We keep getting asked by press shops and fabricators for a trackless battery transfer cart: a low powered platform that the crane loads in one bay and one person walks to the next over bare concrete. Payload is 5 t, standing on a square metre or more, or on four feet of 150 x 150 mm. Crane drivers aren't exact, so it must accept the load's centre 350 mm off the middle, both ways, when it's set down, and travel with it 250 mm off.

The flat deck should be at least 1.8 m square and no higher than 520 mm. The whole cart must stay within 2.6 x 2.3 m, turn round inside a 4.5 m circle, and weigh under 1.7 t so that a small hoist can lift it. Floors are up to 10 mm out of flat under the wheels, with 5% ramps. I want 20 m/min or better fully loaded, a stop within 0.3 m, and brakes that hold when the power goes, yet a dead cart must be towable. Leave no gap above 70 mm at the floor, for people's feet, and have it warn them when it moves. It's 48 V like the customers' other trucks, runs 5 hours at a mean 1 kW, works from -10 to 40 °C, and charges overnight from a 230 V, 16 A IEC 60309 connector. Batteries get changed with the bay crane, without jacking up the cart. Control is the usual four-button 433 MHz hand transmitter, plus a stop button on the cart.

Figure on 60 a year at a middling price. We have the usual machine, sheet-metal, welding and paint shops, and can call on foundries, forges, moulders, heat treaters, platers, electronics assemblers and the drive catalogues.

**Design reasoning**

## What 5 t off the middle does to four wheels

I allow 1,450 kg for the cart, so the gross is 6,450 kg. The pieces as drawn would add 100 kg to that, or under 2%. Taking x across and y to the rear from the deck's middle, the drive axle lies at y -650 and the casters swivel at y 840 with 100 mm of trail. Their contact therefore moves between y 740 and 940.

- **Heaviest drive wheel**, load 350 forward and 350 aside: half of 48 kN on the axle, plus 49 x 0.35 / 1.58 = 10.9 kN, gives 35 kN, and a twisted floor adds 2.9, which makes 38. The 300 x 150 tyre is rated 4,250 kg (41.7 kN).
- **Lightest drive wheel in travel**, load 250 back and 250 aside, with the rear end free to rock: 12.4 - 7.8 = 4.6 kN.
- **Heaviest caster**: about 26 kN on a twisted floor, an estimate to be tested.
- **Ramp**: 5% slope and 2% rolling drag take 4.43 kN, or 4.43 x 0.15 / 2 = 332 N m at each drive wheel.

## Steering, uneven floors and battery access

| Choice | Option | At the brief's limits | Result |
|---|---|---|---|
| Steering | One central steered drive wheel | Carries 48 kN; the same tyre takes 41.7 | Out |
| | Four fixed wheels, two driven | Scrubbing the rear pair round takes about 25 kN m at friction 0.6; the drives give 7.9 | Out |
| | Two driven wheels, two casters | Turns about the drive axle's middle with no steering gear | Chosen |
| Uneven floor | Rigid frame | 10 mm under a caster is 0.46 degrees, and shifts up to 37 x 0.46 / 1.58 = 10.8 kN between the drive wheels (frame estimated at 37 kN m a degree); an empty one has 3.8 | Out |
| | Free rocker | With the load set down 350 back and aside, one drive wheel has 10.7 - 10.9 kN: it lifts | Out |
| | Sprung rocker | The same 10 mm shifts about 2.9 kN, with spring and frame in series, and the springs resist an off-centre load | Chosen |
| Battery access | Side drawer | Block cases reach 323 mm above the floor; the beams' undersides are at 302 | Out |
| | Hatch in the deck | The crane lifts each block straight out | Chosen |

## A frame that is also the body

The deck is 2,000 x 2,200 x 8 mm, in two plates butt-welded over a bulkhead. Beams and ribs keep its open panels under 300 mm. A 12.3 kN foot in the widest, 291 mm, gives about 0.41 kN m. Over a 300 mm strip with held edges, that is 127 MPa in S235.

All main beams are one cold-formed channel, 160 x 65 x 8. The 4 mm side skirts are welded along the outer beams' toes and close them to boxes. A tie plate and the front bulkhead line up with the drives' cross beams, and carry their bending across the middle.

At a ramp's crest the front rises by 440 x 5% = 22 mm. The skirts' edge at 50 and the door's at 53 would then leave up to 75, where 70 is allowed. So soft rubber strips, 40 x 3 mm, are glued along the front, across the door, and along both sides as far as the drive wheels. They hang to 40 mm above the floor and keep the gap to 62. Between the wheels the side skirts are bare, and at a ramp's foot they rise to 50 + 1,590 x 5% / 4 = 70 mm. That leaves nothing for an uneven floor, and the bare rear skirt, at 50 + 350 x 5% = 67.5 mm when the cart backs over a crest, leaves little. So the strips must run on along the sides and across the rear.

A dead cart's released wheels can't brake, so it is towed by a rigid bar. The eye for it, 15 mm thick with a 21 mm hole, is welded to the rear skirt in line with the lower flange of the short beam behind, 343 mm right of the middle. Up the ramp, the bar's pull puts 4.43 x 0.343 / 1.77 = 0.9 kN sideways on the drive tyres, which they hold easily.

## Two drives hung under the frame

Each wheel has a 1.5 kW brushless motor and a helical-bevel reducer of ratio 57.28, with a hollow shaft on the axle. It gives 9.5 x 57.28 x 0.92 = 500 N m rated and 750 N m at the current limit, within the reducer's 820. At 1,500 rpm the cart does 24.7 m/min.

A bearing on each side of the wheel halves the axle's bending against an overhung wheel: 38 kN x 234.5 mm / 4 = 2.2 kN m. The bearings are spherical rollers, one fixed and one floating, in identical housings.

A torque arm holds the reducer through a rubber bush 199 mm from the axle. At peak torque the bush takes 750 / 0.199 = 3.8 kN.

The 8 N m spring brake on each motor is 458 N m at the wheel. Both together hold a 9.6% slope and stop the gross load at 0.95 m/s².

## A rocker that follows the floor

The rocker is a welded box 126 mm deep, swinging 2 degrees each way on a 45 mm pin. With 26 kN on a caster 620 mm out, its flanges alone see 16.1 kN m / 138,000 mm³ = 117 MPa, in S355. Two clevis plates hold the pin. Each is 920 mm long and closes its channel to a box, so that the pin's load does not twist an open section.

A polyurethane spring stands 775 mm out at each end. One spring gives 1,300 N/mm x 775² = 13.6 kN m a degree. Threaded seats set both to a 0.5 mm squeeze, so there is no locking preload.

Each caster has twin 250 x 80 wheels under a bought slewing ring. On a bad floor one of the twins may carry the caster's whole 26 kN. A tyre rated 2,500 kg holds only 24.5 kN, and the 26 is an estimate, so each is rated 3,000 kg, or 29.4 kN. Narrow, crowned, hard treads and the long trail ease swivelling. I still expect 400 N m at each drive to swing both casters from rest under 5 t.

## What the main families are made from

| Pieces | Material | Process and what it asks |
|---|---|---|
| Deck, skirts, bulkheads, ribs | S235 | Laser-cut flat plate, welded |
| Beams, buffer posts, ledges | S235 | Sawn stock sections, drilled where needed |
| Drive mounts, lugs, towing eye, clevises, rocker, forks | S355 | Laser-cut and welded; slewing-ring seats milled afterwards |
| Wheel cores | Cast steel | Sand-cast with 2° draft, turned; 120 driven and 240 caster cores a year carry the patterns |
| Bearing housings | Ductile iron | Sand-cast; foot milled, bores turned in one chucking |
| Drive axles, rocker pin | 42CrMo4 | Turned and ground |
| Caster axles, spacers, bearing covers | C45 | Turned |
| Cabinet and door | DC01 | Laser-cut, folded, corners welded |

The main bought parts are the motors, reducers, brakes, tyres, bearings, slewing rings, springs, battery, charger and switchgear.

## Battery, stop circuit and cables

Four sealed 12 V, 150 Ah lead-acid blocks hold 7.2 kWh; the shift asks 5. They stand in a 515 mm square below a clear opening of 530 x 570. Four ducts lead their gas out from under the deck.

At -10 °C about 65% of their charge is left, or 4.7 kWh. So a 300 W mat, glued under the tray, warms them to 15 °C while the cart is plugged in. I estimate that the blocks store 150 kJ a degree and lose 6 W a degree. In 5 hours unplugged they then cool to -10 + 25 x e^(-0.72) = 2 °C, where about 77% is left, or 5.5 kWh. That takes the 150 Ah as a 5-hour rating. Blocks rated over 20 hours, as is usual, give some 15% less, and their 4.7 kWh would miss the 5: more capacity must then be found. The mat's lead comes from the charging inlet and passes under the rear bulkhead.

The supply runs through a 125 A fuse, isolator and contactor to two motor controllers. A two-channel safety relay watches the stop button and the radio stop, and drops contactor, controllers and brakes together.

Cables, but for the mat's lead, pass the bulkheads in grommets. They run in loops and a conduit, clear of the casters and, but for the battery's own leads, of the hatch. Only the door's four leads cross a turning joint, in a slack loop. The left brake's plug is 5-way and the right one's 6-way, so they cannot be swapped. Like plugs on opposite edges of the interlock board could be, so one edge has plugs of 2.5 mm pitch and the other of 2 mm. Along each edge, every plug has its own number of ways.

## Building it upside down, servicing it upright

The frame is welded face down on its deck, then painted. Each drive goes in from below as a unit. The rocker follows with its casters, and its pin is pushed in from the rear. Then come the tray, with its heating mat, and the wired cabinet, and the floor strips are glued on. The blocks go in through the hatch and are connected last.

Covered openings in the skirts reach the bearings, brake releases, casters and rocker pin. The two at the brakes open by thumb screws, for towing.

## Check against the brief

| Target | Verdict |
|---|---|
| 5 t on a square metre or four feet | Deck panel 127 MPa by hand; whole frame to be tested |
| Set down 350 off | Met against tipping: the gross centre lies 49 x 350 / 63.3 = 271 mm off each way, inside wheels that stand at least 520 aside, 650 forward and 740 back. A drive wheel may lift on a twisted floor, which must be worked out again for the moved drive axle |
| Travel 250 off | To be tested: the wheels stay down (4.6 kN, less 2.9 on 10 mm of twist), but the lighter one may slip; turning from rest on that twist is missed |
| Deck 1.8 m square, 520 high | Met: 2.0 x 2.2 m, 470 |
| Within 2.6 x 2.3 m | Met: 2.34 x 2.08 over buffers and lifting pins |
| 4.5 m turning circle | Met on size: 4.07 m; grip to be tested |
| Under 1.7 t, liftable | To be weighed: 1,450 kg allowed, but the pieces as drawn add up to nearer 1,550; four lifting pins |
| 20 m/min, 5% ramp | Met with a central load: 24.7 m/min, 332 of 500 N m. Not shown off-centre: on a twisted floor the lighter wheel passes only 1.7 x 0.6 x 0.15 = 0.153 kN m, so the drive axle must move first |
| Stop in 0.3 m | Emergency stop met with grip: 0.11 m level, 0.21 m down the ramp; off-centre on a twisted floor the lighter wheel skids, and the stop must be worked out and tested with the axle moved. Normal stop from full speed also met with grip: the controllers slow it at 0.4 m/s², for 0.41² / 0.8 = 0.21 m, where 0.25 would take 0.34 m |
| Holds without power, towable | Holding met, by spring brakes: 9.6% against the ramp's 5; towing to be tested: the hand releases lock, and the rear has an eye for a rigid bar, as the released wheels can't brake |
| Floor gap 70 mm | Met on the level: 50 at the skirts and 40 at the rubber strips, which rise to 62 for a moment at a ramp's crest. Not met for sure at a ramp's foot, where the bare side skirts reach 70, until the strips are lengthened |
| Warning | Met: a sound and light beacon at each end |
| 5 h at 1 kW, -10 to 40 °C | 69% of nominal charge; to be tested, the cold end most of all. At -10 °C the heating mat leaves 5.5 kWh by estimate, where cold blocks would have 4.7; a cold run must show that the blocks stay warm enough for 5 hours once unplugged, and their 5-hour rating must be confirmed. For 40 °C, the controllers' heat in the closed cabinet is still to be worked out |
| 48 V; overnight charge | Met: 150 Ah at 20 A is 7.5 h plus the final taper |
| Battery change by crane | Met: the blocks' 515 mm square lies under a clear 530 x 570 |
| Transmitter and stop button | Met: 433 MHz receiver, button on the door |
| Middling price | Not costed: needs quotes for 60 a year |

The main weak spot is grip with the load at the rear corner. There the lighter wheel passes 4.6 kN x 0.6 x 0.15 m = 414 N m, against the 400 that swinging the casters may need. On a twisted floor it can slip, so the cart may have to roll before it turns, and it may skid in an emergency stop. There it keeps 1.7 kN and needs 0.4 / (0.6 x 0.15) = 4.4 kN: the drive axle must move back toward the load, by about 300 mm if tests bear out the 400 N m and the friction of 0.6, and battery room must be found for that. A load set down 350 forward and aside then puts 58 kN on the axle and, on a twisted floor, 58 / 2 + 10.9 + 2.9 = 42.8 kN on one wheel, so the drive tyres must be rated for 4,800 kg. The floor strips must then hang 15 mm lower, and bend where they brush a ramp's foot.

One more hazard is open. Nothing on the cart senses a person in its way; that rests with the operator, who walks with it. So it drives only while a button on the transmitter is held down. The buyer must still be asked whether that is enough, or whether both ends need pressure-sensitive edges wired into the stop circuit.

The model that follows doesn't have the moved drive axle yet, nor the tyres and lower strips that go with it, nor the strips' added length. They hold up its release.

design.py (build123d, millimetres) builds the pieces and their assembly, and ends with product, the parts list, where each made piece names the folder of its shop programs. Its other words: bodies: what moves as one, the first standing still; joins: how the copies of a body hold; joints: a tree, each at 0 in the pose drawn; stops: copies that meet at the end of a range; loops: pins that close a linkage; couples: gears, screws, belts and cables; rolls: how it runs on the floor; springs: their two ends; cables: drawn only; order: each copy with the way it comes from, and how far; show: about six seconds of the product at work; along: threaded on before the wire is fixed; carries: the load of its use; yearly: how many are made in a year; spec: the ratings, loads, sizes and flows of such a product; drives: what moves each axis; tools: tool points with their payload. Part 1 of 4:

FILE: design.py
"""Trackless battery transfer cart, 5 t: two driven wheels, two twin casters on a sprung rocker, 48 V."""
import math

from build123d import *


SIDES = (-1, 1)
TAP_DRILL = {3: 2.5, 4: 3.3, 5: 4.2, 6: 5, 8: 6.8, 10: 8.5, 16: 14, 20: 17.5}
PASS = {3: 3.4, 4: 4.5, 5: 5.5, 6: 6.6, 8: 9, 10: 11, 12: 13.5, 16: 17.5}
WASHER = {6: (6.4, 12, 1.6), 16: (17, 30, 3)}  # ISO 7089: bore, outside, thickness
LOCK_WASHER, WIDE_WASHER = (17, 25.4, 3.4), (8.7, 16.6, 2.5)  # DIN 25201-4: M16, and M8 with the large outside
HEXAGON = {3: (5.5, 2, 2.4), 5: (8, 3.5, 4.7), 6: (10, 4, 5.2), 8: (13, 5.3, 6.8), 12: (18, 7.5, 10.8), 16: (24, 10, 14.8)}  # flats, head, nut
LEAD_IN = 1

# Deck and skirts
DECK_W, DECK_L, DECK_Z, PLATE_T = 2000, 2200, 470, 8
SEAM_Y = 360  # two plates with square edges, welded over a bulkhead and ground flush, as the laser takes 1500
OVERHANG, CLEARANCE, SKIRT_T = 10, 50, 4
TOP = DECK_Z - PLATE_T
BODY_X, BODY_Y = DECK_W / 2 - OVERHANG, DECK_L / 2 - OVERHANG
IN_X, IN_Y = BODY_X - SKIRT_T, BODY_Y - SKIRT_T
HATCH_W, HATCH_L, HATCH_Y, HATCH_GAP = 560, 600, -120, 3
HATCH_KEY_D, HATCH_KEY_X = 10, 30
RIB_L, RIB_H, RIB_Y = 490, 60, 100
DECK_RIB_YS, BAY_RIB_X = (-222, SEAM_Y), 105  # they keep the deck's open panels under 300 wide
LEDGE, LEDGE_T, LEDGE_LAP = 45, 5, 30  # they leave 530 x 570 clear
NOTICE_W, NOTICE_H, NOTICE_T, NOTICE_X, NOTICE_Z = 270, 190, 1, -418, 232
STRIP_H, STRIP_T, STRIP_Z, STRIP_END = 40, 3, 60, 276  # rubber strips that close the gap at a ramp's crest; those on the front skirt end clear of the open door
BEACON_X, BEACON_Z, BEACON_HOLE = 436, 265, 136
BEACON_D, BEACON_BASE, BEACON_L, BEACON_PROUD, BEACON_PCD = 128, 45, 135, 5, 70
BEACON_DOME = (100, 16)
BEACON_AT = {-1: (BEACON_X, BEACON_Z), 1: (230, 200)}  # front and rear, seen from outside; the rear one stands clear of the casters' sweep
BRACKET_W, BRACKET_H, BRACKET_DEEP = 110, 160, BEACON_L - BEACON_PROUD
BUFFER_D, BUFFER_L, BUFFER_Z, BUFFER_STUD = 80, 80, 175, 37
LIFT_Y, LIFT_Z, LIFT_D, LIFT_HEAD_D, LIFT_HEAD_T, LIFT_X = 600, 410, 40, 60, 12, 1040
LIFT_HOLE, LIFT_TAIL = 42, 10  # the pin lies against the top of its holes in skirt and outer beam
LIFT_HOLE_Z = LIFT_Z - (LIFT_HOLE - LIFT_D) / 2
TOW_W, TOW_T, TOW_OUT, TOW_HOLE = 50, 15, 25, 21  # the towing eye stands in line with the right stub beam's lower flange, and less far out than the buffers
INLET_Y, INLET_Z, INLET_D, INLET_SCREWS = 409, 165, 44, 60  # IEC 60309 16 A inlet, sunk behind the right skirt
INLET_OPENING, INLET_RISE, INLET_BRACKET_H = (120, 186), 25, 210  # their middle lies above the inlet, and leaves room for the connector's open lid
INLET_SINK, EARTH_V = 60, -55
SERVICE, SERVICE_R, SERVICE_COVER, SERVICE_T, SERVICE_SCREWS = (240, 160), 20, (284, 204), 3, (256, 176)  # covered openings for a hand and forearm
SERVICE_Z, REAR_SERVICE_Z = 190, 300  # in the side skirts, and upright in the rear one
AERIAL_Y, AERIAL_Z, AERIAL, AERIAL_STUD = -860, 230, (50, 24), 14  # outside the left skirt, shielded by the lifting pins
# Four ducts let the battery's gas out from under the deck: 61 cm2, where EN 62485-3 asks 56 for 2 m3 an hour; air enters at the tray's open ends
VENT_D, VENT_WALL, VENT_HOLE, VENT_Y, VENT_Z, VENT_PROUD = 48.3, 2, 49, 170, 420, 4

# Frame
BEAM_H, BEAM_B, BEAM_T = 160, 65, 8  # cold-formed channel to EN 10162, with parallel flanges; it and the other sections are drawn without radii
SNIPE = 15  # clears the channel's inside radius of 10
BEAM_Z, SOFFIT = TOP - BEAM_H / 2, TOP - BEAM_H
OUTER_X, INNER_X = IN_X - BEAM_B, 375
DRIVE_Y, CASTER_Y = -650, 840  # the casters stand as far back as their sweep allows
DRIVE_BAY, ROCKER_BAY = 140, 190
INNER_L, STUB_L = IN_Y + CASTER_Y - ROCKER_BAY, IN_Y - CASTER_Y - ROCKER_BAY
INNER_Y = INNER_L / 2 - IN_Y
CROSS_L, CROSS_X = OUTER_X - INNER_X, (OUTER_X + INNER_X) / 2
POST_W, POST_T, POST_L, POST_HOLE = 90, 8, 350, 45  # square tube; a socket reaches the buffer's nut through its back
BUFFER_X, REAR_BEAM_L = OUTER_X - POST_W / 2, 2 * (OUTER_X - POST_W)
GUSSET_W, GUSSET_H, GUSSET_TOE, GUSSET_YS = 56, 230, 15, (-950, -430, 250, 650)
CONDUIT_D, CONDUIT_WALL, CONDUIT_HOLE, CONDUIT_X, CONDUIT_L = 22, 2, 25, 880, 1780
CONDUIT_Z = BEAM_Z - (CONDUIT_HOLE - CONDUIT_D) / 2  # it lies in its holes
LOOP_D, LOOP_R, LOOP_LEG = 6, 15, 67
BEAM_TOE_Y = CASTER_Y + ROCKER_BAY - BEAM_B
BEAM_LOOP_XS, BEAM_LOOP_Y = (-760, -510), BEAM_TOE_Y + 28  # the rear beacon's lead is tied to two loops in the rear rocker beam, which keep it out of the caster's sweep
BEAM_WINDOW_X = -BEACON_AT[1][0]  # it leaves that beam through a grommet in the web, above the beacon
BULKHEAD_LOW, BULKHEAD_PLAY = 140, 0.5
# Tie plate and front bulkhead stand in line with the webs of the drives' cross beams, and carry their moment across the middle
TIE_Y, BULKHEAD_YS = DRIVE_Y - DRIVE_BAY - BEAM_T / 2, (DRIVE_Y + DRIVE_BAY + BEAM_T / 2, SEAM_Y)
TOE_X = INNER_X - BEAM_B - BULKHEAD_PLAY
WINDOW_D, BATTERY_WINDOW, DRIVE_WINDOW = 60, (284, TOP - LEDGE_T - LOOP_LEG), (305, 200)
VENT_L = BODY_X - INNER_X + BEAM_T + 2 * VENT_PROUD

# Drives
WHEEL_D, WHEEL_W, WHEEL_X = 300, 150, 790
WHEEL_SEAT_L, WHEEL_RECESS_D = 120, 80  # the hub is recessed for the spacer
TREAD, BAND_T = 20, 5  # press-on tyres: cast polyurethane on a steel band
RIM_LEAD_IN, PILOT_SHARE, PILOT_UNDER = 2, 0.2, 0.5  # a pilot on each rim starts the tyre square
AXLE_Z = WHEEL_D / 2
HUB_D, RIM_T, WEB_T, CORE_DRAFT, CORE_FILLET = 110, 14, 24, 2, 8
MOUNT_T, MOUNT_X0, MOUNT_X1, MOUNT_L, MOUNT_WINDOW = 20, 615, 975, 390, (166, 180)
MOUNT_X, MOUNT_Z = (MOUNT_X0 + MOUNT_X1) / 2, SOFFIT - MOUNT_T
HOUSING_W, HOUSING_D, HOUSING_OFF, HOUSING_DRAFT = 70, 156, 85, 1
FOOT_L, FOOT_T, FOOT_Y, PEDESTAL_W = 280, 25, MOUNT_Z - AXLE_Z, 130
HOUSING_BOLT_Y, DOWEL_Y, DOWEL_D, DOWEL_L, DOWEL_HOLE = 110, 45, 10, 24, 10.3
ROLLER_BEARING = (60, 110, 28)  # 22212 E
HOUSING_SEAL, COVER_SEAL = (70, 90, 10), (50, 68, 8)  # DIN 3760
SEAL_SINK, SEAL_LEAD_IN = 2, (1, 3)  # each housing seal's lip points to the wheel: it keeps dirt out, and lifts to let spent grease go
HOUSING_WALL, FLOAT = 18, 0.5
COVER_D, COVER_T, COVER_PCD, COVER_BORE, SPIGOT_PLAY = 146, 10, 128, 98, 0.06
AXLE_NUT = (60, 80, 11)  # KM12
REDUCER_X, REDUCER_W, HOLLOW_L, HOLLOW_D, REDUCER_BORE = 510, 164, 180, 60, 40
REDUCER_NOSE, RATIO = 190, 57.28
REDUCER_FACE_D, REDUCER_PCD, ARM_BOLT, ARM_BOLTS = 155, 125, 12, 8  # the B14 face of size 67; it and the torque arm's seat are free of paint, and grip by friction
WHEEL_BORE, COLLAR_D, COLLAR_T = 65, 78, 8
SEAT_TIGHT, WHEEL_TIGHT, PRESS, SLIP = 0.02, 0.04, 0.08, 0.03  # bearing rings, the keyed wheel, press fits, sliding seats
WHEEL_KEY, REDUCER_KEY = (18, 11, 100, 7), (12, 8, 125, 5)  # DIN 6885 A: width, height, length, depth in the shaft
END_GAP, END_WASHER_D, END_WASHER_T, END_TAP = 3, 58, 12, 40
AXLE_X = REDUCER_X - HOLLOW_L / 2 + END_GAP
INNER_BEARING_X = WHEEL_X - HOUSING_OFF - HOUSING_WALL - FLOAT
OUTER_BEARING_X = WHEEL_X + HOUSING_OFF + HOUSING_WALL
SPACER_L = OUTER_BEARING_X - (WHEEL_X - WHEEL_W / 2 + WHEEL_SEAT_L)
THREAD_L, RELIEF_W, RELIEF_D = 17, 4, 57
# Stations along the axle, from its inner end
AT_REDUCER = HOLLOW_L - END_GAP
AT_INNER = INNER_BEARING_X - AXLE_X
AT_INNER_NUT = AT_INNER - ROLLER_BEARING[2]
AT_WHEEL = WHEEL_X - WHEEL_W / 2 - AXLE_X
AT_STEP = AT_WHEEL + WHEEL_SEAT_L - 2
AT_OUTER_NUT = OUTER_BEARING_X + ROLLER_BEARING[2] - AXLE_X
AXLE_L = AT_OUTER_NUT + THREAD_L - 1
ARM_T, ARM_HUB_D, ARM_HOLE, ARM_EYE, ARM_EYE_D = 12, 165, 70, (-175, 95), 90
ARM_X = REDUCER_X - REDUCER_W / 2 - ARM_T
BUSH_D, BUSH_L, BUSH_CORE_D, BUSH_CORE_L = 50, 56, 30, 62  # its rubber bears 1.5 MPa at the rated torque, 2.2 at the peak
BOSS_D, BUSH_X = 65, ARM_X + ARM_T / 2
# The bush's bolt lies in two lugs. A sleeve slides in the plain one, so that the bolt clamps the bush's core and bends neither lug.
LUG_W, LUG_T, PLAIN_LUG_T, LUG_GAP, LUG_HOLE, LUG_SLEEVE = 50, 20, 12, 3, 25, (16.5, 24.8, 17)
SLEEVE_X = BUSH_X - BUSH_CORE_L / 2 - LUG_SLEEVE[2]
MOTOR_W, MOTOR_L, MOTOR_PCD, MOTOR_SPIGOT, MOTOR_FLANGE = 130, 210, 145, 110, 12  # frame 130
MOTOR_SHAFT, MOTOR_TAIL, ROTOR_D, MOTOR_BOX_Z = 22, 15, 75, 160
BRAKE_D, BRAKE_L, BRAKE_PCD, ENCODER_D, ENCODER_L, ENCODER_PCD = 102, 50, 90, 50, 32, 62
ENCODER_RING_D = 26  # the brake comes off over it
MOTOR_Y, RELEASE_AT = DRIVE_Y + REDUCER_NOSE, 34
SERVICE_YS = (DRIVE_Y, MOTOR_Y + MOTOR_L + RELEASE_AT, CASTER_Y)  # at the axle bearings, the brake's hand release and the caster

# Rocker and casters
# Twin crowned wheels with hard treads, and a long trail: swinging both casters under 5 t asks about 400 N m of each drive, on dry concrete
CASTER_D, CASTER_W, CASTER_X, TRAIL, CAMBER = 250, 80, 620, 100, 3
CASTER_Z = CASTER_D / 2
BALL_BEARING, BEARING_SINK = (40, 80, 18), 4  # 6208
CASTER_BORE, SLEEVE_D, TWIN_GAP = 70, 50, 6
TWIN_X = (CASTER_W + TWIN_GAP) / 2
STACK_X = TWIN_X + CASTER_W / 2 - BEARING_SINK  # the faces of the outer bearings
# The wheels go in with 8 to each leg. The axle clamps their bearings against a bush in one leg, and its head slides in the other.
LEG_T, LEG_W, LEG_EYE_D, LEG_HOLE, LEG_X = 20, 120, 90, SLEEVE_D + 0.3, TWIN_X + CASTER_W / 2 + 8
LEG_BUSH_FLANGE, LEG_WASHER, AXLE_FLATS, AXLE_LEAD_IN = (62, 4), (64, 12), (41, 10), (2, 6)
AXLE_HEAD_L, CASTER_AXLE_L = LEG_X + LEG_T + 12 - STACK_X, STACK_X + LEG_X + LEG_T - END_GAP
COLLAR_PLAY, COLLAR_W = 1, 12  # collars keep distance tubes and rings on the axis until the axle is in
CROWN_Z, CROWN, CROWN_R, CROWN_T, REGISTER_H, CROWN_SINK = 256, (244, 180), 30, 20, 5, (15, 9)
SLEWING_RING, SLEWING_STEP, SLEWING_BALL, SLEWING_PCDS, SLEWING_GRIP, SLEWING_TAP = (122, 226, 34), 5, 12, (140, 208), 14, 18
SWIVEL_Z = CROWN_Z + CROWN_T
NIPPLE_TAP = 9
RING_SEAT = (170, SLEWING_RING[1] + 0.3, 3)  # milled into the swivel plate after welding, flat to 0.05, as is the seat on the crown
RING_Z = SWIVEL_Z + SLEWING_RING[2]
SOLE_Z, SOLE_T, SOLE_W, SOLE_EYE_D, NIPPLE_HOLE = RING_Z - RING_SEAT[2], 20, 160, 240, 24
SWIVEL_PLATE_IN = 140  # a swivel plate is butt-welded to each end of the sole, where the box is lightly bent; the edges are ground to a V, and drawn square
# The rocker is one closed box of even depth from caster to caster, against the twist from their trail; its webs run on as cheeks beside the springs
ROCKER_WEB_T, ROCKER_WEB_H, ROCKER_WEB_Y, ROCKER_END, CHEEK_H = 12, 98, 56, 825, 30
ROCKER_CAP_L, END_CAP_X = 1430, 697
SWING = 2  # at the stop the skirt's rear corner has dropped 39 of its 50
PIVOT_Z = SOLE_Z + SOLE_T + ROCKER_WEB_H / 2
PIN_D, PIN_PLAY, PIN_L, PIN_PROUD, PIN_HOLE = 45, 0.04, 340, 20, 50
ROCKER_HUB_D, ROCKER_HUB_L, BRONZE_D, BRONZE_L, BRONZE_FLANGE = 80, 178, 60, 50, (74, 10.5)
BRONZE_BORE, HUB_BORE = PIN_D + 0.1, BRONZE_D + 0.2  # the bushes are bonded into the welded hub, and set in line on the pin
# The clevis plates close the rocker beams to boxes, out past the inner beams, so that the pin's load does not twist the open channels
CLEVIS_W, CLEVIS_H, CLEVIS_T, CLEVIS_BORE = 920, BEAM_H, 25, PIN_D + 0.3  # bored first, and welded in on a gauge bar that holds them in line to 0.2
KEEPER_L, KEEPER_H, KEEPER_BITE, KEEPER_SLOT, KEEPER_X = 100, 30, 8, 8.5, 32  # DIN 15058
KEEPER_Z = PIVOT_Z - PIN_D / 2 + KEEPER_BITE - KEEPER_H / 2
STOP_PAD, STOP_PAD_T, STOP_PAD_X = (100, 2 * (ROCKER_BAY - BEAM_B)), 15, 350
PAD_Z = TOP - STOP_PAD_T
# A spring at each end bears on a pad of its own. Its seat is screwed up, with the empty cart on a level floor, until the spring is just squeezed, and is then locked.
# So the rocker follows the floor from the first millimetre, and gives 14 kN m a degree against a load off the middle.
SPRING_X, SPRING_D, SPRING_BORE, SPRING_FREE, SPRING_RATE, SPRING_SQUEEZE = 775, 80, 21, 100, 1300, 0.5  # ISO 10069-1
SEAT_FLANGE, SEAT_SPIGOT, SEAT_STUD, SEAT_RELIEF, SEAT_TIP, SEAT_FLATS = (88, 10), (20, 40), (20, 62), (16, 5), (16, 12), (13, 10)
SPRING_Z, JAM_NUT = PAD_Z - SPRING_FREE + SPRING_SQUEEZE, (30, 10)  # ISO 4035

# Battery: four blocks stand round a square, all within the hatch's clear opening, and each lifts straight out by its two handles
BLOCK_L, BLOCK_W, BLOCK_H, BLOCK_GAP, BLOCK_PLAY, HANDLE = 327, 182, 264, 6, 2.5, (80, 24, 10)  # BCI group GC12
POLE_AT, POLE_D, POLE_H, BOOT, BOOT_GRIP = (110, -55), 22, 10, (30, 20, 14), 0.8
PACK, WELL = BLOCK_L + BLOCK_GAP + BLOCK_W, BLOCK_L + BLOCK_GAP - BLOCK_W
TRAY_W, TRAY_L, TRAY_Z, TRAY_FLANGE_X, TRAY_R = 532, 590, 55, 365, 5
TRAY_BOLT_X, TRAY_BOLT_YS = 340, (-240, 0, 240)
FLOOR_Z = TRAY_Z + SKIRT_T
DIVIDER, DIVIDER_L, ROD_L, CLAMP = 16, 500, 290, (230, 230)
DIVIDER_Y, RAIL_Y, RAIL_L = (PACK + DIVIDER) / 2 + BLOCK_PLAY, (WELL - DIVIDER) / 2 - BLOCK_PLAY, WELL - 2 * BLOCK_PLAY
PAD_T, PAD_SQUEEZE = 6, 0.8
MAT_W, MAT_T = 480, 3  # heating mat under the tray
CHARGER, CHARGER_Z, CHARGER_SCREWS = (270, 150, 90), 235, (294, 110)
FUSE_AT, FUSE, FUSE_SCREWS = (100, 375), (84, 50, 25), (104, 0)
BAY_LOOP_YS = (-260, 30)

# Cabinet
DOOR_W, DOOR_H, DOOR_Z, DOOR_GAP, DOOR_DEEP, SHEET_T, BEND_R = 520, 344, 225, 12, 25, 2, 2
CONTROL_HOLE, CONTROL_D = 22.5, 22  # IEC 60947-5-1
STOP_AT, KNOB_AT, KEY_AT, GAUGE_AT, LATCH_AT = (-160, 25), (-160, -58), (-92, 50), (-160, 88), (192, -45)
GAUGE, GAUGE_BODY, GAUGE_STUDS = (84, 44), (58, 34), 72
LATCH_W, LATCH_H, LATCH_RISE, LATCH_DEEP, CAM_T, CAM_L = 34, 120, 30, 24, 3, 29
CABINET_W, CABINET_H, CABINET_DEEP = 460, 322, 180
GASKET_T, GASKET_W, GASKET_SQUEEZE, CORNER_GAP = 6, 12, 2, 0.25
CABINET_Y = -BODY_Y + SHEET_T + GASKET_T - GASKET_SQUEEZE + CABINET_DEEP
CABINET_SCREWS, CABINET_HOLE, CLINCH_D, CABINET_BULKHEAD = (420, 200), 8, 8.7, (480, 100)
HINGE_IN, HINGE_D, HINGE_SHOULDER, HINGE_LUG, DOOR_SWING = 15, 8, 4, (56, 14), 110
HINGE_X, HINGE_Y = HINGE_IN - DOOR_W / 2, HINGE_IN - BODY_Y
STAY_ARM, STAY_PIN, STAY_W, STAY_T, STAY_SLOT, STAY_SHOULDER = 160, (280, 20), 20, 6, 8.6, 10  # from the hinge: to the stay's eye on the door, to its pin on the roof
STAY_SHUT = Vector(STAY_PIN) - Vector(STAY_ARM, 0)
STAY_L = (Vector(STAY_PIN) - Vector(STAY_ARM, 0).rotate(Axis.Z, -DOOR_SWING)).length
STAY_X, STAY_PIN_X, STAY_PIN_Y, ROOF_Z = HINGE_X + STAY_ARM, HINGE_X + STAY_PIN[0], HINGE_Y + STAY_PIN[1], DOOR_Z + CABINET_H / 2
CATCH_W, CATCH_T, CATCH_TOP, CATCH_KNEE, CATCH_RAMP, CATCH_ANGLE = 16, 3, 20, -8, 20, 15
PANEL, PANEL_T, PANEL_STAND, PANEL_SCREWS, PANEL_STAND_D = (400, 300), 4, 12, (376, 60), 8.7
PANEL_Y = CABINET_Y - PANEL_STAND - PANEL_T
GLAND_OUT = 100
GLANDS = [(25, -125), (20, -84), (20, -46), (20, -8), (20, 30), (20, 68)]  # thread, height: motor, encoder, brake, beacon, aerial or charger, battery
# Units on the backplate: place, size, screws
CONTROLLER_AT, CONTROLLER, CONTROLLER_SCREWS = [(s * 120, -95) for s in SIDES], (130, 95, 45), (142, 70)
CONTACTOR_AT, CONTACTOR, CONTACTOR_SCREWS = (0, -95), (46, 60, 65), (0, 74)
ISOLATOR_AT, ISOLATOR, ISOLATOR_SCREWS = (-15, 35), (54, 90, 55), (0, 104)
CONVERTER_AT, CONVERTER, CONVERTER_SCREWS = (-115, 10), (90, 70, 32), (104, 0)
RECEIVER_AT, RECEIVER, RECEIVER_SCREWS = (-130, 105), (110, 60, 42), (124, 0)
TERMINALS_AT, TERMINALS, TERMINALS_SCREWS = (-12, 125), (70, 34, 35), (84, 0)
SAFETY_AT, SAFETY, SAFETY_SCREWS = (105, -8), (100, 36, 60), (114, 0)
RESISTOR_AT, RESISTOR, RESISTOR_SCREWS = (0, -37), (28, 14, 14), (44, 0)
EAR_T, STUD_H = 4, 10
BOARD_AT, BOARD, BOARD_T, BOARD_SCREWS, BOARD_PROPS, BOARD_STAND, BOARD_STAND_D = (112, 85), (150, 100), 1.6, (140, 90), (0, 62), 10, 4.2
BOARD_R, PLUG_H = 2, 8
# Where the board's keyed headers stand
HEADERS = {"supply": (-56, 42), "safety relay": (-31, 42), "receiver": (2, 42), "key": (26, 42), "charger": (41, 42), "knob": (55, 42),
           "left controller": (-50, -42), "contactor": (-27, -42), "left brake": (-11, -42), "right brake": (6.5, -42),
           "rear beacon": (20, -42), "front beacon": (30, -42), "right controller": (50, -42)}


def corners(span, centre=(0, 0)):
    """A pattern of four holes, or of two where one span is 0."""
    return sorted({(centre[0] + a * span[0] / 2, centre[1] + b * span[1] / 2) for a in SIDES for b in SIDES})


def circle(pcd, count, start=0):
    return [(pcd / 2 * math.cos(a), pcd / 2 * math.sin(a)) for a in (math.radians(start + 360 * k / count) for k in range(count))]


PANEL_TAPS = [p for at, span in [*[(c, CONTROLLER_SCREWS) for c in CONTROLLER_AT], (CONTACTOR_AT, CONTACTOR_SCREWS), (ISOLATOR_AT, ISOLATOR_SCREWS),
                                 (CONVERTER_AT, CONVERTER_SCREWS), (RECEIVER_AT, RECEIVER_SCREWS), (TERMINALS_AT, TERMINALS_SCREWS),
                                 (SAFETY_AT, SAFETY_SCREWS), (RESISTOR_AT, RESISTOR_SCREWS)] for p in corners(span, at)]
BOARD_HOLES = corners(BOARD_SCREWS) + corners(BOARD_PROPS)
BOARD_STANDS = [(BOARD_AT[0] + u, BOARD_AT[1] + v) for u, v in BOARD_HOLES]
HOUSING_XS = [WHEEL_X + s * (HOUSING_OFF + HOUSING_W / 2) for s in SIDES]
MOUNT_TAPS = [(x - MOUNT_X, s * HOUSING_BOLT_Y) for x in HOUSING_XS for s in SIDES]
MOUNT_DOWELS = [(x - MOUNT_X, s * DOWEL_Y) for x in HOUSING_XS for s in SIDES]
CROWN_SCREWS, SWIVEL_SCREWS = [circle(pcd, 8, 22.5) for pcd in SLEWING_PCDS]
SPRING_TAP = (SPRING_X - CASTER_X, 0)
SIDE_TAPS = {s: [p for y in SERVICE_YS for p in corners(SERVICE_SCREWS, (s * y, SERVICE_Z))] for s in SIDES}
REAR_TAPS = corners(SERVICE_SCREWS[::-1], (0, REAR_SERVICE_Z))
LOW = (Align.CENTER, Align.CENTER, Align.MIN)


def half_section(*points):
    """The half section (radius, height) of a round piece."""
    with BuildSketch(Plane.XZ) as section:
        Polygon(*points, align=None)
    return section.sketch


def ring_section(bore, outside, z0, z1, edge=0):
    with BuildSketch(Plane.XZ) as section:
        with Locations((bore / 2, z0)):
            Rectangle((outside - bore) / 2, z1 - z0, align=Align.MIN)
        if edge:
            chamfer(section.vertices().filter_by(lambda v: v.X > 0.01), edge)
    return section.sketch


def make_ring(bore, outside, length, edge=0):
    with BuildPart() as ring:
        revolve(ring_section(bore, outside, 0, length, edge), Axis.Z)
    return ring.part


def make_plate(size, t, holes=(), d=0, r=0):
    with BuildPart() as plate:
        with BuildSketch():
            RectangleRounded(*size, r) if r else Rectangle(*size)
            if holes:
                with Locations(*holes):
                    Circle(d / 2, mode=Mode.SUBTRACT)
        extrude(amount=t)
    return plate.part


# ---------------------------------------------------------------- deck and skirts

def make_front_deck():
    with BuildPart() as deck:
        with BuildSketch() as outline:
            with Locations((0, -DECK_L / 2)):
                Rectangle(DECK_W, DECK_L / 2 + SEAM_Y, align=(Align.CENTER, Align.MIN))
            fillet(outline.vertices().group_by(Axis.Y)[0], 5)
            with Locations((0, HATCH_Y)):
                RectangleRounded(HATCH_W, HATCH_L, 5, mode=Mode.SUBTRACT)
        extrude(amount=PLATE_T)
    return deck.part


def make_rear_deck():
    with BuildPart() as deck:
        with BuildSketch() as outline:
            with Locations((0, SEAM_Y)):
                Rectangle(DECK_W, DECK_L / 2 - SEAM_Y, align=(Align.CENTER, Align.MIN))
            fillet(outline.vertices().group_by(Axis.Y)[-1], 5)
        extrude(amount=PLATE_T)
    return deck.part


def make_hatch():
    return make_plate((HATCH_W - 2 * HATCH_GAP, HATCH_L - 2 * HATCH_GAP), PLATE_T, corners((2 * HATCH_KEY_X, 0)), HATCH_KEY_D, 5)


def make_hatch_rib():
    with BuildPart() as rib:
        with BuildSketch() as outline:
            Rectangle(RIB_L, RIB_H, align=(Align.CENTER, Align.MAX))
            chamfer(outline.vertices().group_by(Axis.Y)[0], RIB_H * 0.6)
        extrude(amount=PLATE_T)
    return rib.part


def make_end_skirt(cabinet):
    with BuildPart() as skirt:
        with BuildSketch():
            with Locations((0, CLEARANCE)):
                Rectangle(2 * BODY_X, TOP - CLEARANCE, align=(Align.CENTER, Align.MIN))
                if cabinet:
                    Rectangle(DOOR_W + 2 * DOOR_GAP, DOOR_Z + DOOR_H / 2 + DOOR_GAP - CLEARANCE, align=(Align.CENTER, Align.MIN), mode=Mode.SUBTRACT)
            with Locations(BEACON_AT[-1 if cabinet else 1]):
                Circle(BEACON_HOLE / 2, mode=Mode.SUBTRACT)
            with Locations(*corners((2 * BUFFER_X, 0), (0, BUFFER_Z))):
                Circle(PASS[16] / 2, mode=Mode.SUBTRACT)
            if not cabinet:
                with Locations((0, REAR_SERVICE_Z)):
                    RectangleRounded(*SERVICE[::-1], SERVICE_R, mode=Mode.SUBTRACT)
                with Locations(*REAR_TAPS):
                    Circle(6 / 2, mode=Mode.SUBTRACT)  # M6
        extrude(amount=SKIRT_T)
    return skirt.part


def make_front_skirt():
    return make_end_skirt(True)


def make_rear_skirt():  # in place of the cabinet, an opening for the rocker's pin and nipple
    return make_end_skirt(False)


def make_side_skirt(side):
    with BuildPart() as skirt:
        with BuildSketch():
            with Locations((0, CLEARANCE)):
                Rectangle(2 * IN_Y, TOP - CLEARANCE, align=(Align.CENTER, Align.MIN))
            with Locations(*corners((2 * LIFT_Y, 0), (0, LIFT_HOLE_Z))):
                Circle(LIFT_HOLE / 2, mode=Mode.SUBTRACT)
            with Locations(*corners((2 * VENT_Y, 0), (0, VENT_Z))):
                Circle(VENT_HOLE / 2, mode=Mode.SUBTRACT)
            with Locations(*[(side * y, SERVICE_Z) for y in SERVICE_YS]):
                RectangleRounded(*SERVICE, SERVICE_R, mode=Mode.SUBTRACT)
            with Locations(*SIDE_TAPS[side]):
                Circle(6 / 2, mode=Mode.SUBTRACT)  # M6
            if side > 0:
                with Locations((INLET_Y, INLET_Z + INLET_RISE)):
                    RectangleRounded(*INLET_OPENING, SERVICE_R, mode=Mode.SUBTRACT)
            else:
                with Locations((-AERIAL_Y, AERIAL_Z)):
                    Circle(20.5 / 2, mode=Mode.SUBTRACT)
        extrude(amount=SKIRT_T)
    return skirt.part


def make_left_skirt():
    return make_side_skirt(-1)


def make_right_skirt():
    return make_side_skirt(1)


def make_service_cover():
    return make_plate(SERVICE_COVER, SERVICE_T, corners(SERVICE_SCREWS), PASS[6], 14)


def make_notice_plate():
    return make_plate((NOTICE_W, NOTICE_H), NOTICE_T, r=3)


def make_front_strip():
    return make_plate((BODY_X - STRIP_END, STRIP_H), STRIP_T)


def make_side_strip():  # from the front to the drive axle
    return make_plate((IN_Y + DRIVE_Y, STRIP_H), STRIP_T)


def make_door_strip():
    return make_plate((DOOR_W - 10, STRIP_H), STRIP_T)


LIFT_L = LIFT_X - OUTER_X + LIFT_TAIL


def make_lifting_pin():
    r, head, neck = LIFT_D / 2, LIFT_HEAD_D / 2, LIFT_L - LIFT_HEAD_T
    with BuildPart() as pin:
        revolve(half_section((0, 0), (r - 2, 0), (r, 2), (r, neck - 2), (r + 2, neck), (head - 1, neck), (head, neck + 1),
                             (head, LIFT_L - 2), (head - 2, LIFT_L), (0, LIFT_L)), Axis.Z)
    return pin.part


# ---------------------------------------------------------------- frame

def make_channel(length, size=(BEAM_H, BEAM_B, BEAM_T), web_holes=(), flange_taps=()):
    """A channel along X with its back on z = 0; web_holes: (x, y, d); flange_taps: M8 in the flange at -y."""
    h, b, t = size
    with BuildPart() as channel:
        with BuildSketch(Plane.YZ):
            Rectangle(h, b, align=(Align.CENTER, Align.MIN))
            with Locations((0, t)):
                Rectangle(h - 2 * t, b, align=(Align.CENTER, Align.MIN), mode=Mode.SUBTRACT)
        extrude(amount=length / 2, both=True)
        for x, y, d in web_holes:
            with Locations((x, y, t)):
                Hole(d / 2, t)
        for x in flange_taps:
            with Locations(Plane((x, -h / 2, INNER_X - TRAY_BOLT_X), z_dir=(0, -1, 0))):
                Hole(8 / 2, t)
    return channel.part


def tray_taps(side):
    return [-side * (HATCH_Y + y - INNER_Y) for y in TRAY_BOLT_YS]


LIFT_HOLES, OUTER_VENTS = corners((2 * LIFT_Y, 0), (0, LIFT_HOLE_Z - BEAM_Z)), corners((2 * VENT_Y, 0), (0, VENT_Z - BEAM_Z))
INNER_VENTS = {s: corners((2 * VENT_Y, 0), (s * INNER_Y, VENT_Z - BEAM_Z)) for s in SIDES}


def make_outer_beam():
    return make_channel(2 * IN_Y, web_holes=[(*p, LIFT_HOLE) for p in LIFT_HOLES] + [(*p, VENT_HOLE) for p in OUTER_VENTS])


def make_inner_beam(side):
    return make_channel(INNER_L, web_holes=[(*p, VENT_HOLE) for p in INNER_VENTS[side]], flange_taps=tray_taps(side))


def make_left_inner_beam():
    return make_inner_beam(-1)


def make_right_inner_beam():
    return make_inner_beam(1)


def make_stub_beam():
    return make_channel(STUB_L)


def make_cross_beam():
    return make_channel(CROSS_L, web_holes=[(CONDUIT_X - CROSS_X, 0, CONDUIT_HOLE)])


KEEPER_TAPS = corners((2 * KEEPER_X, 0), (0, KEEPER_Z - BEAM_Z))


def make_rocker_beam():
    return make_channel(2 * OUTER_X, web_holes=[(s * CONDUIT_X, 0, CONDUIT_HOLE) for s in SIDES])


def make_rear_rocker_beam():
    return make_channel(REAR_BEAM_L, web_holes=[(0, PIVOT_Z - BEAM_Z, PIN_HOLE), (BEAM_WINDOW_X, 0, WINDOW_D), *[(*p, 8) for p in KEEPER_TAPS]])


POST_Z = TOP - POST_L / 2


def make_buffer_post():
    with BuildPart() as post:
        with BuildSketch(Plane.YZ):
            with Locations((0, POST_W / 2)):
                Rectangle(POST_W, POST_W)
                Rectangle(POST_W - 2 * POST_T, POST_W - 2 * POST_T, mode=Mode.SUBTRACT)
        extrude(amount=POST_L / 2, both=True)
        with Locations((BUFFER_Z - POST_Z, 0, POST_W)):
            CounterBoreHole(PASS[16] / 2, POST_HOLE / 2, POST_W / 2)
    return post.part


def make_ledge(opening):
    """A mitred angle; its corner is the X axis."""
    half = opening / 2 + LEDGE_LAP
    with BuildPart() as ledge:
        with BuildSketch(Plane.YZ):
            Rectangle(LEDGE, LEDGE, align=Align.MIN)
            with Locations((LEDGE_T, LEDGE_T)):
                Rectangle(LEDGE, LEDGE, align=Align.MIN, mode=Mode.SUBTRACT)
        extrude(amount=half, both=True)
        for s in SIDES:
            split(bisect_by=Plane((s * half, 0, 0), z_dir=(-s, -1, 0)))
    return ledge.part


def make_side_ledge():
    return make_ledge(HATCH_L)


def make_end_ledge():
    return make_ledge(HATCH_W)


def tie_outline():
    """Fills the room between the inner beams, into their hollows."""
    with BuildSketch() as outline:
        with Locations((0, BEAM_Z)):
            Rectangle(2 * TOE_X, BEAM_H)
            Rectangle(2 * (INNER_X - BEAM_T), BEAM_H - 2 * (BEAM_T + BULKHEAD_PLAY))
        chamfer(outline.vertices().filter_by(lambda v: abs(v.X) > TOE_X + 1), SNIPE)
    return outline.sketch


def bulkhead_outline(low, width):
    """A tie that hangs down to low."""
    with BuildSketch() as outline:
        add(tie_outline())
        with Locations((0, low)):
            Rectangle(width, SOFFIT - low - (BULKHEAD_PLAY if width > 2 * TOE_X else 0), align=(Align.CENTER, Align.MIN))
        with Locations((0, SOFFIT)):
            Rectangle(min(width, 2 * TOE_X), BEAM_T)
        fillet(outline.vertices().group_by(Axis.Y)[0], 20)
    return outline.sketch


def make_tie_plate():
    with BuildPart() as tie:
        extrude(tie_outline(), PLATE_T)
    return tie.part


FUSE_TAPS, CHARGER_TAPS = corners(FUSE_SCREWS, FUSE_AT), corners(CHARGER_SCREWS, (0, CHARGER_Z))
BATTERY_WINDOWS, DRIVE_WINDOWS = [[(s * x, z) for s in SIDES] for x, z in (BATTERY_WINDOW, DRIVE_WINDOW)]
CABINET_HOLES = corners(CABINET_SCREWS, (0, DOOR_Z))


def make_battery_bulkhead(windows, taps):
    with BuildPart() as bulkhead:
        extrude(bulkhead_outline(BULKHEAD_LOW, 2 * (INNER_X - BEAM_T)), PLATE_T)
        with Locations(*[(*p, PLATE_T) for p in windows]):
            Hole(WINDOW_D / 2)
        with Locations(*[(*p, PLATE_T) for p in taps]):
            Hole(6 / 2)  # M6
    return bulkhead.part


def make_front_bulkhead():
    return make_battery_bulkhead(BATTERY_WINDOWS + DRIVE_WINDOWS, FUSE_TAPS)


def make_rear_bulkhead():
    return make_battery_bulkhead(BATTERY_WINDOWS, CHARGER_TAPS)


def make_cabinet_bulkhead():
    with BuildPart() as bulkhead:
        extrude(bulkhead_outline(CABINET_BULKHEAD[1], CABINET_BULKHEAD[0]), PLATE_T)
        with Locations(*[(*p, PLATE_T) for p in CABINET_HOLES]):
            Hole(CABINET_HOLE / 2)
    return bulkhead.part


BAY_RIB_Y = TIE_Y + PLATE_T / 2
BAY_RIB_L = BULKHEAD_YS[0] - PLATE_T / 2 - BAY_RIB_Y


def make_deck_rib():
    return make_plate((CROSS_L, RIB_H), PLATE_T)


def make_bay_rib():
    return make_plate((BAY_RIB_L, RIB_H), PLATE_T)


def make_gusset():
    with BuildPart() as gusset:
        with BuildSketch():
            Polygon((0, 0), (0, -GUSSET_H), (GUSSET_TOE, -GUSSET_H), (GUSSET_W, -GUSSET_TOE), (GUSSET_W, 0), align=None)
        extrude(amount=PLATE_T)
    return gusset.part


def make_drive_mount():
    with BuildPart() as mount:
        with BuildSketch():
            RectangleRounded(MOUNT_X1 - MOUNT_X0, MOUNT_L, 10)
            with Locations((WHEEL_X - MOUNT_X, 0)):
                RectangleRounded(*MOUNT_WINDOW, 10, mode=Mode.SUBTRACT)
        extrude(amount=MOUNT_T)
        with Locations(*[(*p, MOUNT_T) for p in MOUNT_TAPS]):
            Hole(16 / 2)  # M16
        with Locations(*[(*p, MOUNT_T) for p in MOUNT_DOWELS]):
            Hole(DOWEL_HOLE / 2)
    return mount.part


def make_lug(hole, t):
    with BuildPart() as lug:
        with BuildSketch():
            Circle(LUG_W / 2)
            Rectangle(LUG_W, SOFFIT - AXLE_Z - ARM_EYE[1], align=(Align.CENTER, Align.MIN))
            Circle(hole / 2, mode=Mode.SUBTRACT)
        extrude(amount=t)
    return lug.part


def make_torque_lug():
    return make_lug(16, LUG_T)  # M16


def make_plain_lug():
    return make_lug(LUG_HOLE, PLAIN_LUG_T)


def make_towing_eye():
    """Its root lies on y = 0."""
    with BuildPart() as eye:
        with BuildSketch():
            Rectangle(TOW_W, TOW_OUT, align=(Align.CENTER, Align.MIN))
            with Locations((0, TOW_OUT)):
                Circle(TOW_W / 2)
                Circle(TOW_HOLE / 2, mode=Mode.SUBTRACT)
        extrude(amount=TOW_T)
    return eye.part


def make_clevis_plate():
    with BuildPart() as clevis:
        with BuildSketch():
            with Locations((0, BEAM_Z - PIVOT_Z)):
                Rectangle(CLEVIS_W, CLEVIS_H)
            with Locations(*corners((2 * STOP_PAD_X, 0), (0, PAD_Z - PIVOT_Z))):
                Rectangle(STOP_PAD[0] + 2 * BULKHEAD_PLAY, STOP_PAD_T, align=(Align.CENTER, Align.MIN), mode=Mode.SUBTRACT)
        extrude(amount=CLEVIS_T)
        with Locations((0, 0, CLEVIS_T)):
            Hole(CLEVIS_BORE / 2)
    return clevis.part


def make_stop_pad():
    return make_plate(STOP_PAD, STOP_PAD_T, r=5)


def make_vent_duct():
    return make_ring(VENT_D - 2 * VENT_WALL, VENT_D, VENT_L)


def make_conduit():
    return make_ring(CONDUIT_D - 2 * CONDUIT_WALL, CONDUIT_D, CONDUIT_L)


def make_cable_loop():
    with BuildPart() as loop:
        with BuildLine(Plane.XZ):
            Line((-LOOP_R, 0), (-LOOP_R, -LOOP_LEG))
            ThreePointArc((-LOOP_R, -LOOP_LEG), (0, -LOOP_LEG - LOOP_R), (LOOP_R, -LOOP_LEG))
            Line((LOOP_R, -LOOP_LEG), (LOOP_R, 0))
        with BuildSketch():
            with Locations((-LOOP_R, 0)):
                Circle(LOOP_D / 2)
        sweep()
    return loop.part


def bent_section(plane, width, height, t, r):
    """A sheet bent to a U, open upward, by its outside sizes."""
    with BuildSketch(plane) as section:
        Rectangle(width, height, align=(Align.CENTER, Align.MIN))
        fillet(section.vertices().group_by(Axis.Y)[0], r + t)
        with Locations((0, t)):
            RectangleRounded(width - 2 * t, 2 * height, r, align=(Align.CENTER, Align.MIN), mode=Mode.SUBTRACT)
    return section.sketch


BEACON_STUDS, BEACON_LEAD_HOLE = circle(BEACON_PCD, 3, 90), 20


def make_beacon_bracket():
    with BuildPart() as bracket:
        extrude(bent_section(Plane.YZ, BRACKET_H, BRACKET_DEEP, SKIRT_T, TRAY_R), BRACKET_W / 2, both=True)
        with Locations((0, 0, SKIRT_T)):
            Hole(BEACON_LEAD_HOLE / 2)
            with Locations(*BEACON_STUDS):
                Hole(PASS[5] / 2)
    return bracket.part


INLET_SQUARE = corners((INLET_SCREWS, INLET_SCREWS))
INLET_TAPS = [(u, v - INLET_RISE) for u, v in INLET_SQUARE]


def make_inlet_bracket():
    with BuildPart() as bracket:
        extrude(bent_section(Plane.YZ, INLET_BRACKET_H, INLET_SINK, SKIRT_T, TRAY_R), BRACKET_W / 2, both=True)
        with Locations((0, -INLET_RISE, SKIRT_T)):
            Hole((INLET_D + 1) / 2)
            with Locations(*INLET_SQUARE):
                Hole(4 / 2)  # M4
            with Locations((0, EARTH_V)):
                Hole(CLINCH_D / 2)  # the frame's earth point, kept free of paint
    return bracket.part


# ---------------------------------------------------------------- drives

def keyway(key, d, z):
    """The outline of a key's seat, on the plane of its floor."""
    with BuildSketch(Plane((d / 2 - key[3], 0, z), x_dir=(0, 0, 1), z_dir=(1, 0, 0))) as seat:
        SlotOverall(key[2], key[0])
    return seat.sketch


def axle_outline(stock=0):
    """Radius and station along the axle; stock is left on the seats that are ground."""
    reducer, seal, wheel = (REDUCER_BORE - SLIP) / 2, COVER_SEAL[0] / 2, (WHEEL_BORE + WHEEL_TIGHT) / 2 + stock
    thread, seat, relief, land, collar = AXLE_NUT[0] / 2, (ROLLER_BEARING[0] + SEAT_TIGHT) / 2 + stock, RELIEF_D / 2, HOUSING_SEAL[0] / 2, COLLAR_D / 2
    start, end = AT_INNER_NUT - THREAD_L + 1, AT_OUTER_NUT - 1
    return [(reducer - 1, 0), (reducer, 1), (reducer, AT_REDUCER), (seal - 1, AT_REDUCER), (seal, AT_REDUCER + 3), (seal, start),
            (thread - 1, start), (thread, start + 1), (thread, start + THREAD_L - RELIEF_W), (relief, start + THREAD_L - RELIEF_W), (relief, start + THREAD_L),
            (seat, start + THREAD_L), (seat, AT_INNER), (land - 1, AT_INNER), (land, AT_INNER + 3), (land, AT_WHEEL - COLLAR_T), (collar, AT_WHEEL - COLLAR_T),
            (collar, AT_WHEEL), (wheel, AT_WHEEL), (wheel, AT_STEP - 1 - stock), (wheel - 1 - stock, AT_STEP), (seat, AT_STEP), (seat, end), (relief, end), (relief, end + RELIEF_W),
            (thread, end + RELIEF_W), (thread, AXLE_L - 1), (thread - 1, AXLE_L)]


REDUCER_KEY_AT, WHEEL_KEY_AT = AT_REDUCER / 2, AT_WHEEL + WHEEL_SEAT_L / 2


def tapped_section(d, thread, drilled):
    """A blind tapped hole that goes down from z = 0, with the point of a carbide drill."""
    r = TAP_DRILL[d] / 2
    return half_section((0, 0), (0, -drilled - r * math.tan(math.radians(20))), (r, -drilled), (r, -thread), (d / 2, -thread), (d / 2, 0))


def make_tapped_hole(d, thread, drilled):
    with BuildPart() as hole:
        revolve(tapped_section(d, thread, drilled), Axis.Z)
    return hole.part


END_DRILL = END_TAP + 8


def make_axle():
    with BuildPart() as axle:
        revolve(half_section((0, 0), *axle_outline(), (0, AXLE_L)), Axis.Z)
        extrude(keyway(REDUCER_KEY, REDUCER_BORE, REDUCER_KEY_AT), REDUCER_KEY[1], mode=Mode.SUBTRACT)
        extrude(keyway(WHEEL_KEY, WHEEL_BORE, WHEEL_KEY_AT), WHEEL_KEY[1], mode=Mode.SUBTRACT)
        add(make_tapped_hole(16, END_TAP, END_DRILL), rotation=(180, 0, 0), mode=Mode.SUBTRACT)
    return axle.part


def dish_section(d, width, side, past=0):
    """The drafted hollow between hub and rim on one side of a wheel's web; past carries it on beyond the face."""
    slope, depth = math.tan(math.radians(CORE_DRAFT)), (width - WEB_T) / 2
    hub, rim = HUB_D / 2, d / 2 - RIM_T
    points = [(hub - past * slope, side * (width / 2 + past)), (hub + depth * slope, side * WEB_T / 2),
              (rim - depth * slope, side * WEB_T / 2), (rim + past * slope, side * (width / 2 + past))]
    with BuildSketch(Plane.XZ) as dish:
        Polygon(*points[::side], align=None)
        fillet(dish.vertices().filter_by(lambda v: abs(v.Y) < WEB_T), CORE_FILLET)
    return dish.sketch


def rim_outline(d, width):
    """Radius and height along a rim, from the pilot's end."""
    r, pilot, half, step = d / 2, d / 2 - PILOT_UNDER, width / 2, width * (0.5 - PILOT_SHARE)
    return [(pilot - RIM_LEAD_IN, half), (pilot, half - RIM_LEAD_IN), (pilot, step), (r, step - RIM_LEAD_IN), (r, RIM_LEAD_IN - half), (r - RIM_LEAD_IN, -half)]


def make_core(d, width, bore):
    with BuildPart() as core:
        revolve(half_section((bore / 2, width / 2), *rim_outline(d, width), (bore / 2, -width / 2)), Axis.Z)
        for side in SIDES:
            revolve(dish_section(d, width, side), Axis.Z, mode=Mode.SUBTRACT)
    return core.part


WHEEL_CORE_D, CASTER_CORE_D = [d - 2 * (TREAD + BAND_T) + PRESS for d in (WHEEL_D, CASTER_D)]
WHEEL_KEYWAY = WHEEL_BORE / 2 + 4.4  # DIN 6885


def make_wheel_core():
    with BuildPart() as core:
        add(make_core(WHEEL_CORE_D, WHEEL_W, WHEEL_BORE))
        with Locations((0, 0, WHEEL_W / 2)):
            Hole(WHEEL_RECESS_D / 2, WHEEL_W - WHEEL_SEAT_L)
        chamfer(core.edges().filter_by(GeomType.CIRCLE).filter_by(lambda e: abs(e.radius - WHEEL_BORE / 2) < 0.01), LEAD_IN)
        Box(WHEEL_KEYWAY, WHEEL_KEY[0], WHEEL_W, align=(Align.MIN, Align.CENTER, Align.CENTER), mode=Mode.SUBTRACT)
    return core.part


CASTER_SEAT = BALL_BEARING[1] - SEAT_TIGHT


def make_caster_core():
    with BuildPart() as core:
        add(make_core(CASTER_CORE_D, CASTER_W, CASTER_BORE))
        for s in SIDES:
            with Locations(Plane((0, 0, s * CASTER_W / 2), z_dir=(0, 0, s))):
                Hole(CASTER_SEAT / 2, BEARING_SINK + BALL_BEARING[2])
        chamfer(core.edges().filter_by(GeomType.CIRCLE).filter_by(lambda e: abs(e.radius - CASTER_SEAT / 2) < 0.01 and abs(e.center().Z) > CASTER_W / 2 - 1), LEAD_IN)
    return core.part

def housing_outline(stock=0):
    """Boss, pedestal and foot of the plummer block, on its parting plane."""
    with BuildSketch(Plane.XY.offset(HOUSING_W / 2)) as outline:
        Circle(HOUSING_D / 2)
        Rectangle(PEDESTAL_W, FOOT_Y, align=(Align.CENTER, Align.MIN))
        with Locations((0, FOOT_Y - FOOT_T)):
            Rectangle(FOOT_L, FOOT_T + stock, align=(Align.CENTER, Align.MIN))
        fillet(outline.vertices().filter_by(lambda v: abs(abs(v.X) - PEDESTAL_W / 2) < 0.01 and v.Y < FOOT_Y - 1), 12)
        fillet(outline.vertices().filter_by(lambda v: abs(v.X) > FOOT_L / 2 - 1 and v.Y < FOOT_Y - 1), 6)
    return outline.sketch


COVER_SCREWS, COVER_TAP, COVER_DRILL = circle(COVER_PCD, 4, 45), 18, 23
SPOT_D, SPOT_DEEP, DOWEL_DEEP = 36, 2, 12
HOUSING_STOCK, GREASE_Z, GREASE_DRILL = 3, HOUSING_WALL + ROLLER_BEARING[2] / 2, 26


def make_bearing_housing():
    with BuildPart() as housing:
        extrude(housing_outline(HOUSING_STOCK), HOUSING_W / 2, both=True, taper=HOUSING_DRAFT)
        split(bisect_by=Plane.XZ.offset(-FOOT_Y))
        with Locations((0, 0, HOUSING_W)):
            CounterBoreHole(HOUSING_SEAL[1] / 2, ROLLER_BEARING[1] / 2, HOUSING_W - HOUSING_WALL)  # H7
        chamfer(housing.edges().filter_by(GeomType.CIRCLE).filter_by(
            lambda e: (abs(e.radius - ROLLER_BEARING[1] / 2) < 0.01 and e.center().Z > HOUSING_W - 1) or (abs(e.radius - HOUSING_SEAL[1] / 2) < 0.01 and e.center().Z < 1)), LEAD_IN)
        with Locations(*[(*p, HOUSING_W) for p in COVER_SCREWS]):
            add(make_tapped_hole(8, COVER_TAP, COVER_DRILL), mode=Mode.SUBTRACT)
        with Locations(*[Plane((s * HOUSING_BOLT_Y, FOOT_Y - FOOT_T, HOUSING_W / 2), z_dir=(0, -1, 0)) for s in SIDES]):
            CounterBoreHole(PASS[16] / 2, SPOT_D / 2, SPOT_DEEP, FOOT_T + 1)
        with Locations(*[Plane((s * DOWEL_Y, FOOT_Y, HOUSING_W / 2), z_dir=(0, 1, 0)) for s in SIDES]):
            Hole(DOWEL_D / 2, DOWEL_DEEP)
        with Locations(Plane((HOUSING_D / 2, 0, GREASE_Z), z_dir=(1, 0, 0))):
            add(make_tapped_hole(6, NIPPLE_TAP, GREASE_DRILL), mode=Mode.SUBTRACT)  # the grease way to the bearing's groove
    return housing.part


OUTER_SPIGOT = HOUSING_W - HOUSING_WALL - ROLLER_BEARING[2] - 0.2
INNER_SPIGOT = HOUSING_W - HOUSING_WALL - ROLLER_BEARING[2] - 2 * FLOAT
SPIGOT_D = ROLLER_BEARING[1] - SPIGOT_PLAY


def make_cover(spigot, bore):
    """The flange stands on z = 0 and the spigot points down."""
    with BuildPart() as cover:
        revolve(half_section((bore / 2, 0), (COVER_BORE / 2, 0), (COVER_BORE / 2, -spigot), (SPIGOT_D / 2 - 1, -spigot), (SPIGOT_D / 2, 1 - spigot), (SPIGOT_D / 2, 0),
                             (COVER_D / 2, 0), (COVER_D / 2, COVER_T - 1), (COVER_D / 2 - 1, COVER_T),
                             *([(bore / 2 + 0.5, COVER_T), (bore / 2, COVER_T - 0.5)] if bore else [(0, COVER_T)])), Axis.Z)
        with Locations(*[(*p, COVER_T) for p in COVER_SCREWS]):
            Hole(PASS[8] / 2)
    return cover.part


def make_blind_cover():
    return make_cover(OUTER_SPIGOT, 0)


def make_seal_cover():
    return make_cover(INNER_SPIGOT, COVER_SEAL[1])


SPACER_BORE, SPACER_EDGE = ROLLER_BEARING[0] + 0.15, 0.5


def make_wheel_spacer():
    """Its outer end tapers, to open the seal's lip."""
    bore, r, edge, (taper, long) = SPACER_BORE / 2, HOUSING_SEAL[0] / 2, SPACER_EDGE, SEAL_LEAD_IN
    with BuildPart() as spacer:
        revolve(half_section((bore, edge), (bore + edge, 0), (r - edge, 0), (r, edge), (r, SPACER_L - long), (r - taper, SPACER_L),
                             (bore + edge, SPACER_L), (bore, SPACER_L - edge)), Axis.Z)
    return spacer.part


def make_end_washer():
    return make_ring(PASS[16], END_WASHER_D, END_WASHER_T)


ARM_SCREWS = circle(REDUCER_PCD, ARM_BOLTS, 180 / ARM_BOLTS)


def link_outline(r0, end, r1):
    """Two circles, at the origin and at end, and the tangents between them."""
    way, lean = math.atan2(end[1], end[0]), math.acos((r0 - r1) / math.hypot(*end))
    touch = [(math.cos(way + s * lean), math.sin(way + s * lean)) for s in SIDES]
    with BuildSketch() as outline:
        Circle(r0)
        with Locations(end):
            Circle(r1)
        Polygon((r0 * touch[0][0], r0 * touch[0][1]), *[(end[0] + r1 * u, end[1] + r1 * v) for u, v in touch], (r0 * touch[1][0], r0 * touch[1][1]), align=None)
    return outline.sketch


def make_torque_arm():
    with BuildPart() as arm:
        extrude(link_outline(ARM_HUB_D / 2, ARM_EYE, ARM_EYE_D / 2), ARM_T, dir=(0, 0, 1))
        with Locations((0, 0, ARM_T)):
            Hole(ARM_HOLE / 2)
            with Locations(*ARM_SCREWS):
                Hole(PASS[ARM_BOLT] / 2)
            with Locations(ARM_EYE):
                Hole((BOSS_D + 0.4) / 2)
    return arm.part


def make_torque_boss():
    return make_ring(BUSH_D, BOSS_D, BUSH_L, LEAD_IN)  # bored H7 once it is welded into the arm


def make_lug_sleeve():
    return make_ring(*LUG_SLEEVE, 0.5)


# ---------------------------------------------------------------- rocker and casters

def make_rocker_sole():
    return make_plate((2 * (CASTER_X - SWIVEL_PLATE_IN), SOLE_W), SOLE_T, [(0, 0)], NIPPLE_HOLE)


def make_swivel_blank():
    """The swivel's axis lies at the origin, and the rocker's end toward +X."""
    with BuildPart() as blank:
        with BuildSketch() as outline:
            with Locations((-SWIVEL_PLATE_IN, 0)):
                Rectangle(SWIVEL_PLATE_IN + ROCKER_END - CASTER_X, SOLE_W, align=(Align.MIN, Align.CENTER))
            fillet(outline.vertices().group_by(Axis.X)[-1], 5)
            Circle(SOLE_EYE_D / 2)
            fillet(outline.vertices().filter_by(lambda v: abs(abs(v.Y) - SOLE_W / 2) < 0.01 and abs(v.X) < SOLE_EYE_D / 2), 20)
        extrude(amount=SOLE_T)
    return blank.part


def make_swivel_plate():
    with BuildPart() as plate:
        add(make_swivel_blank())
        revolve(ring_section(*RING_SEAT[:2], 0, RING_SEAT[2]), Axis.Z, mode=Mode.SUBTRACT)
        with Locations(*[(*p, SOLE_T) for p in SWIVEL_SCREWS]):
            Hole(8 / 2)  # M8
        with Locations((*SPRING_TAP, SOLE_T)):
            Hole(SEAT_STUD[0] / 2)  # M20
    return plate.part
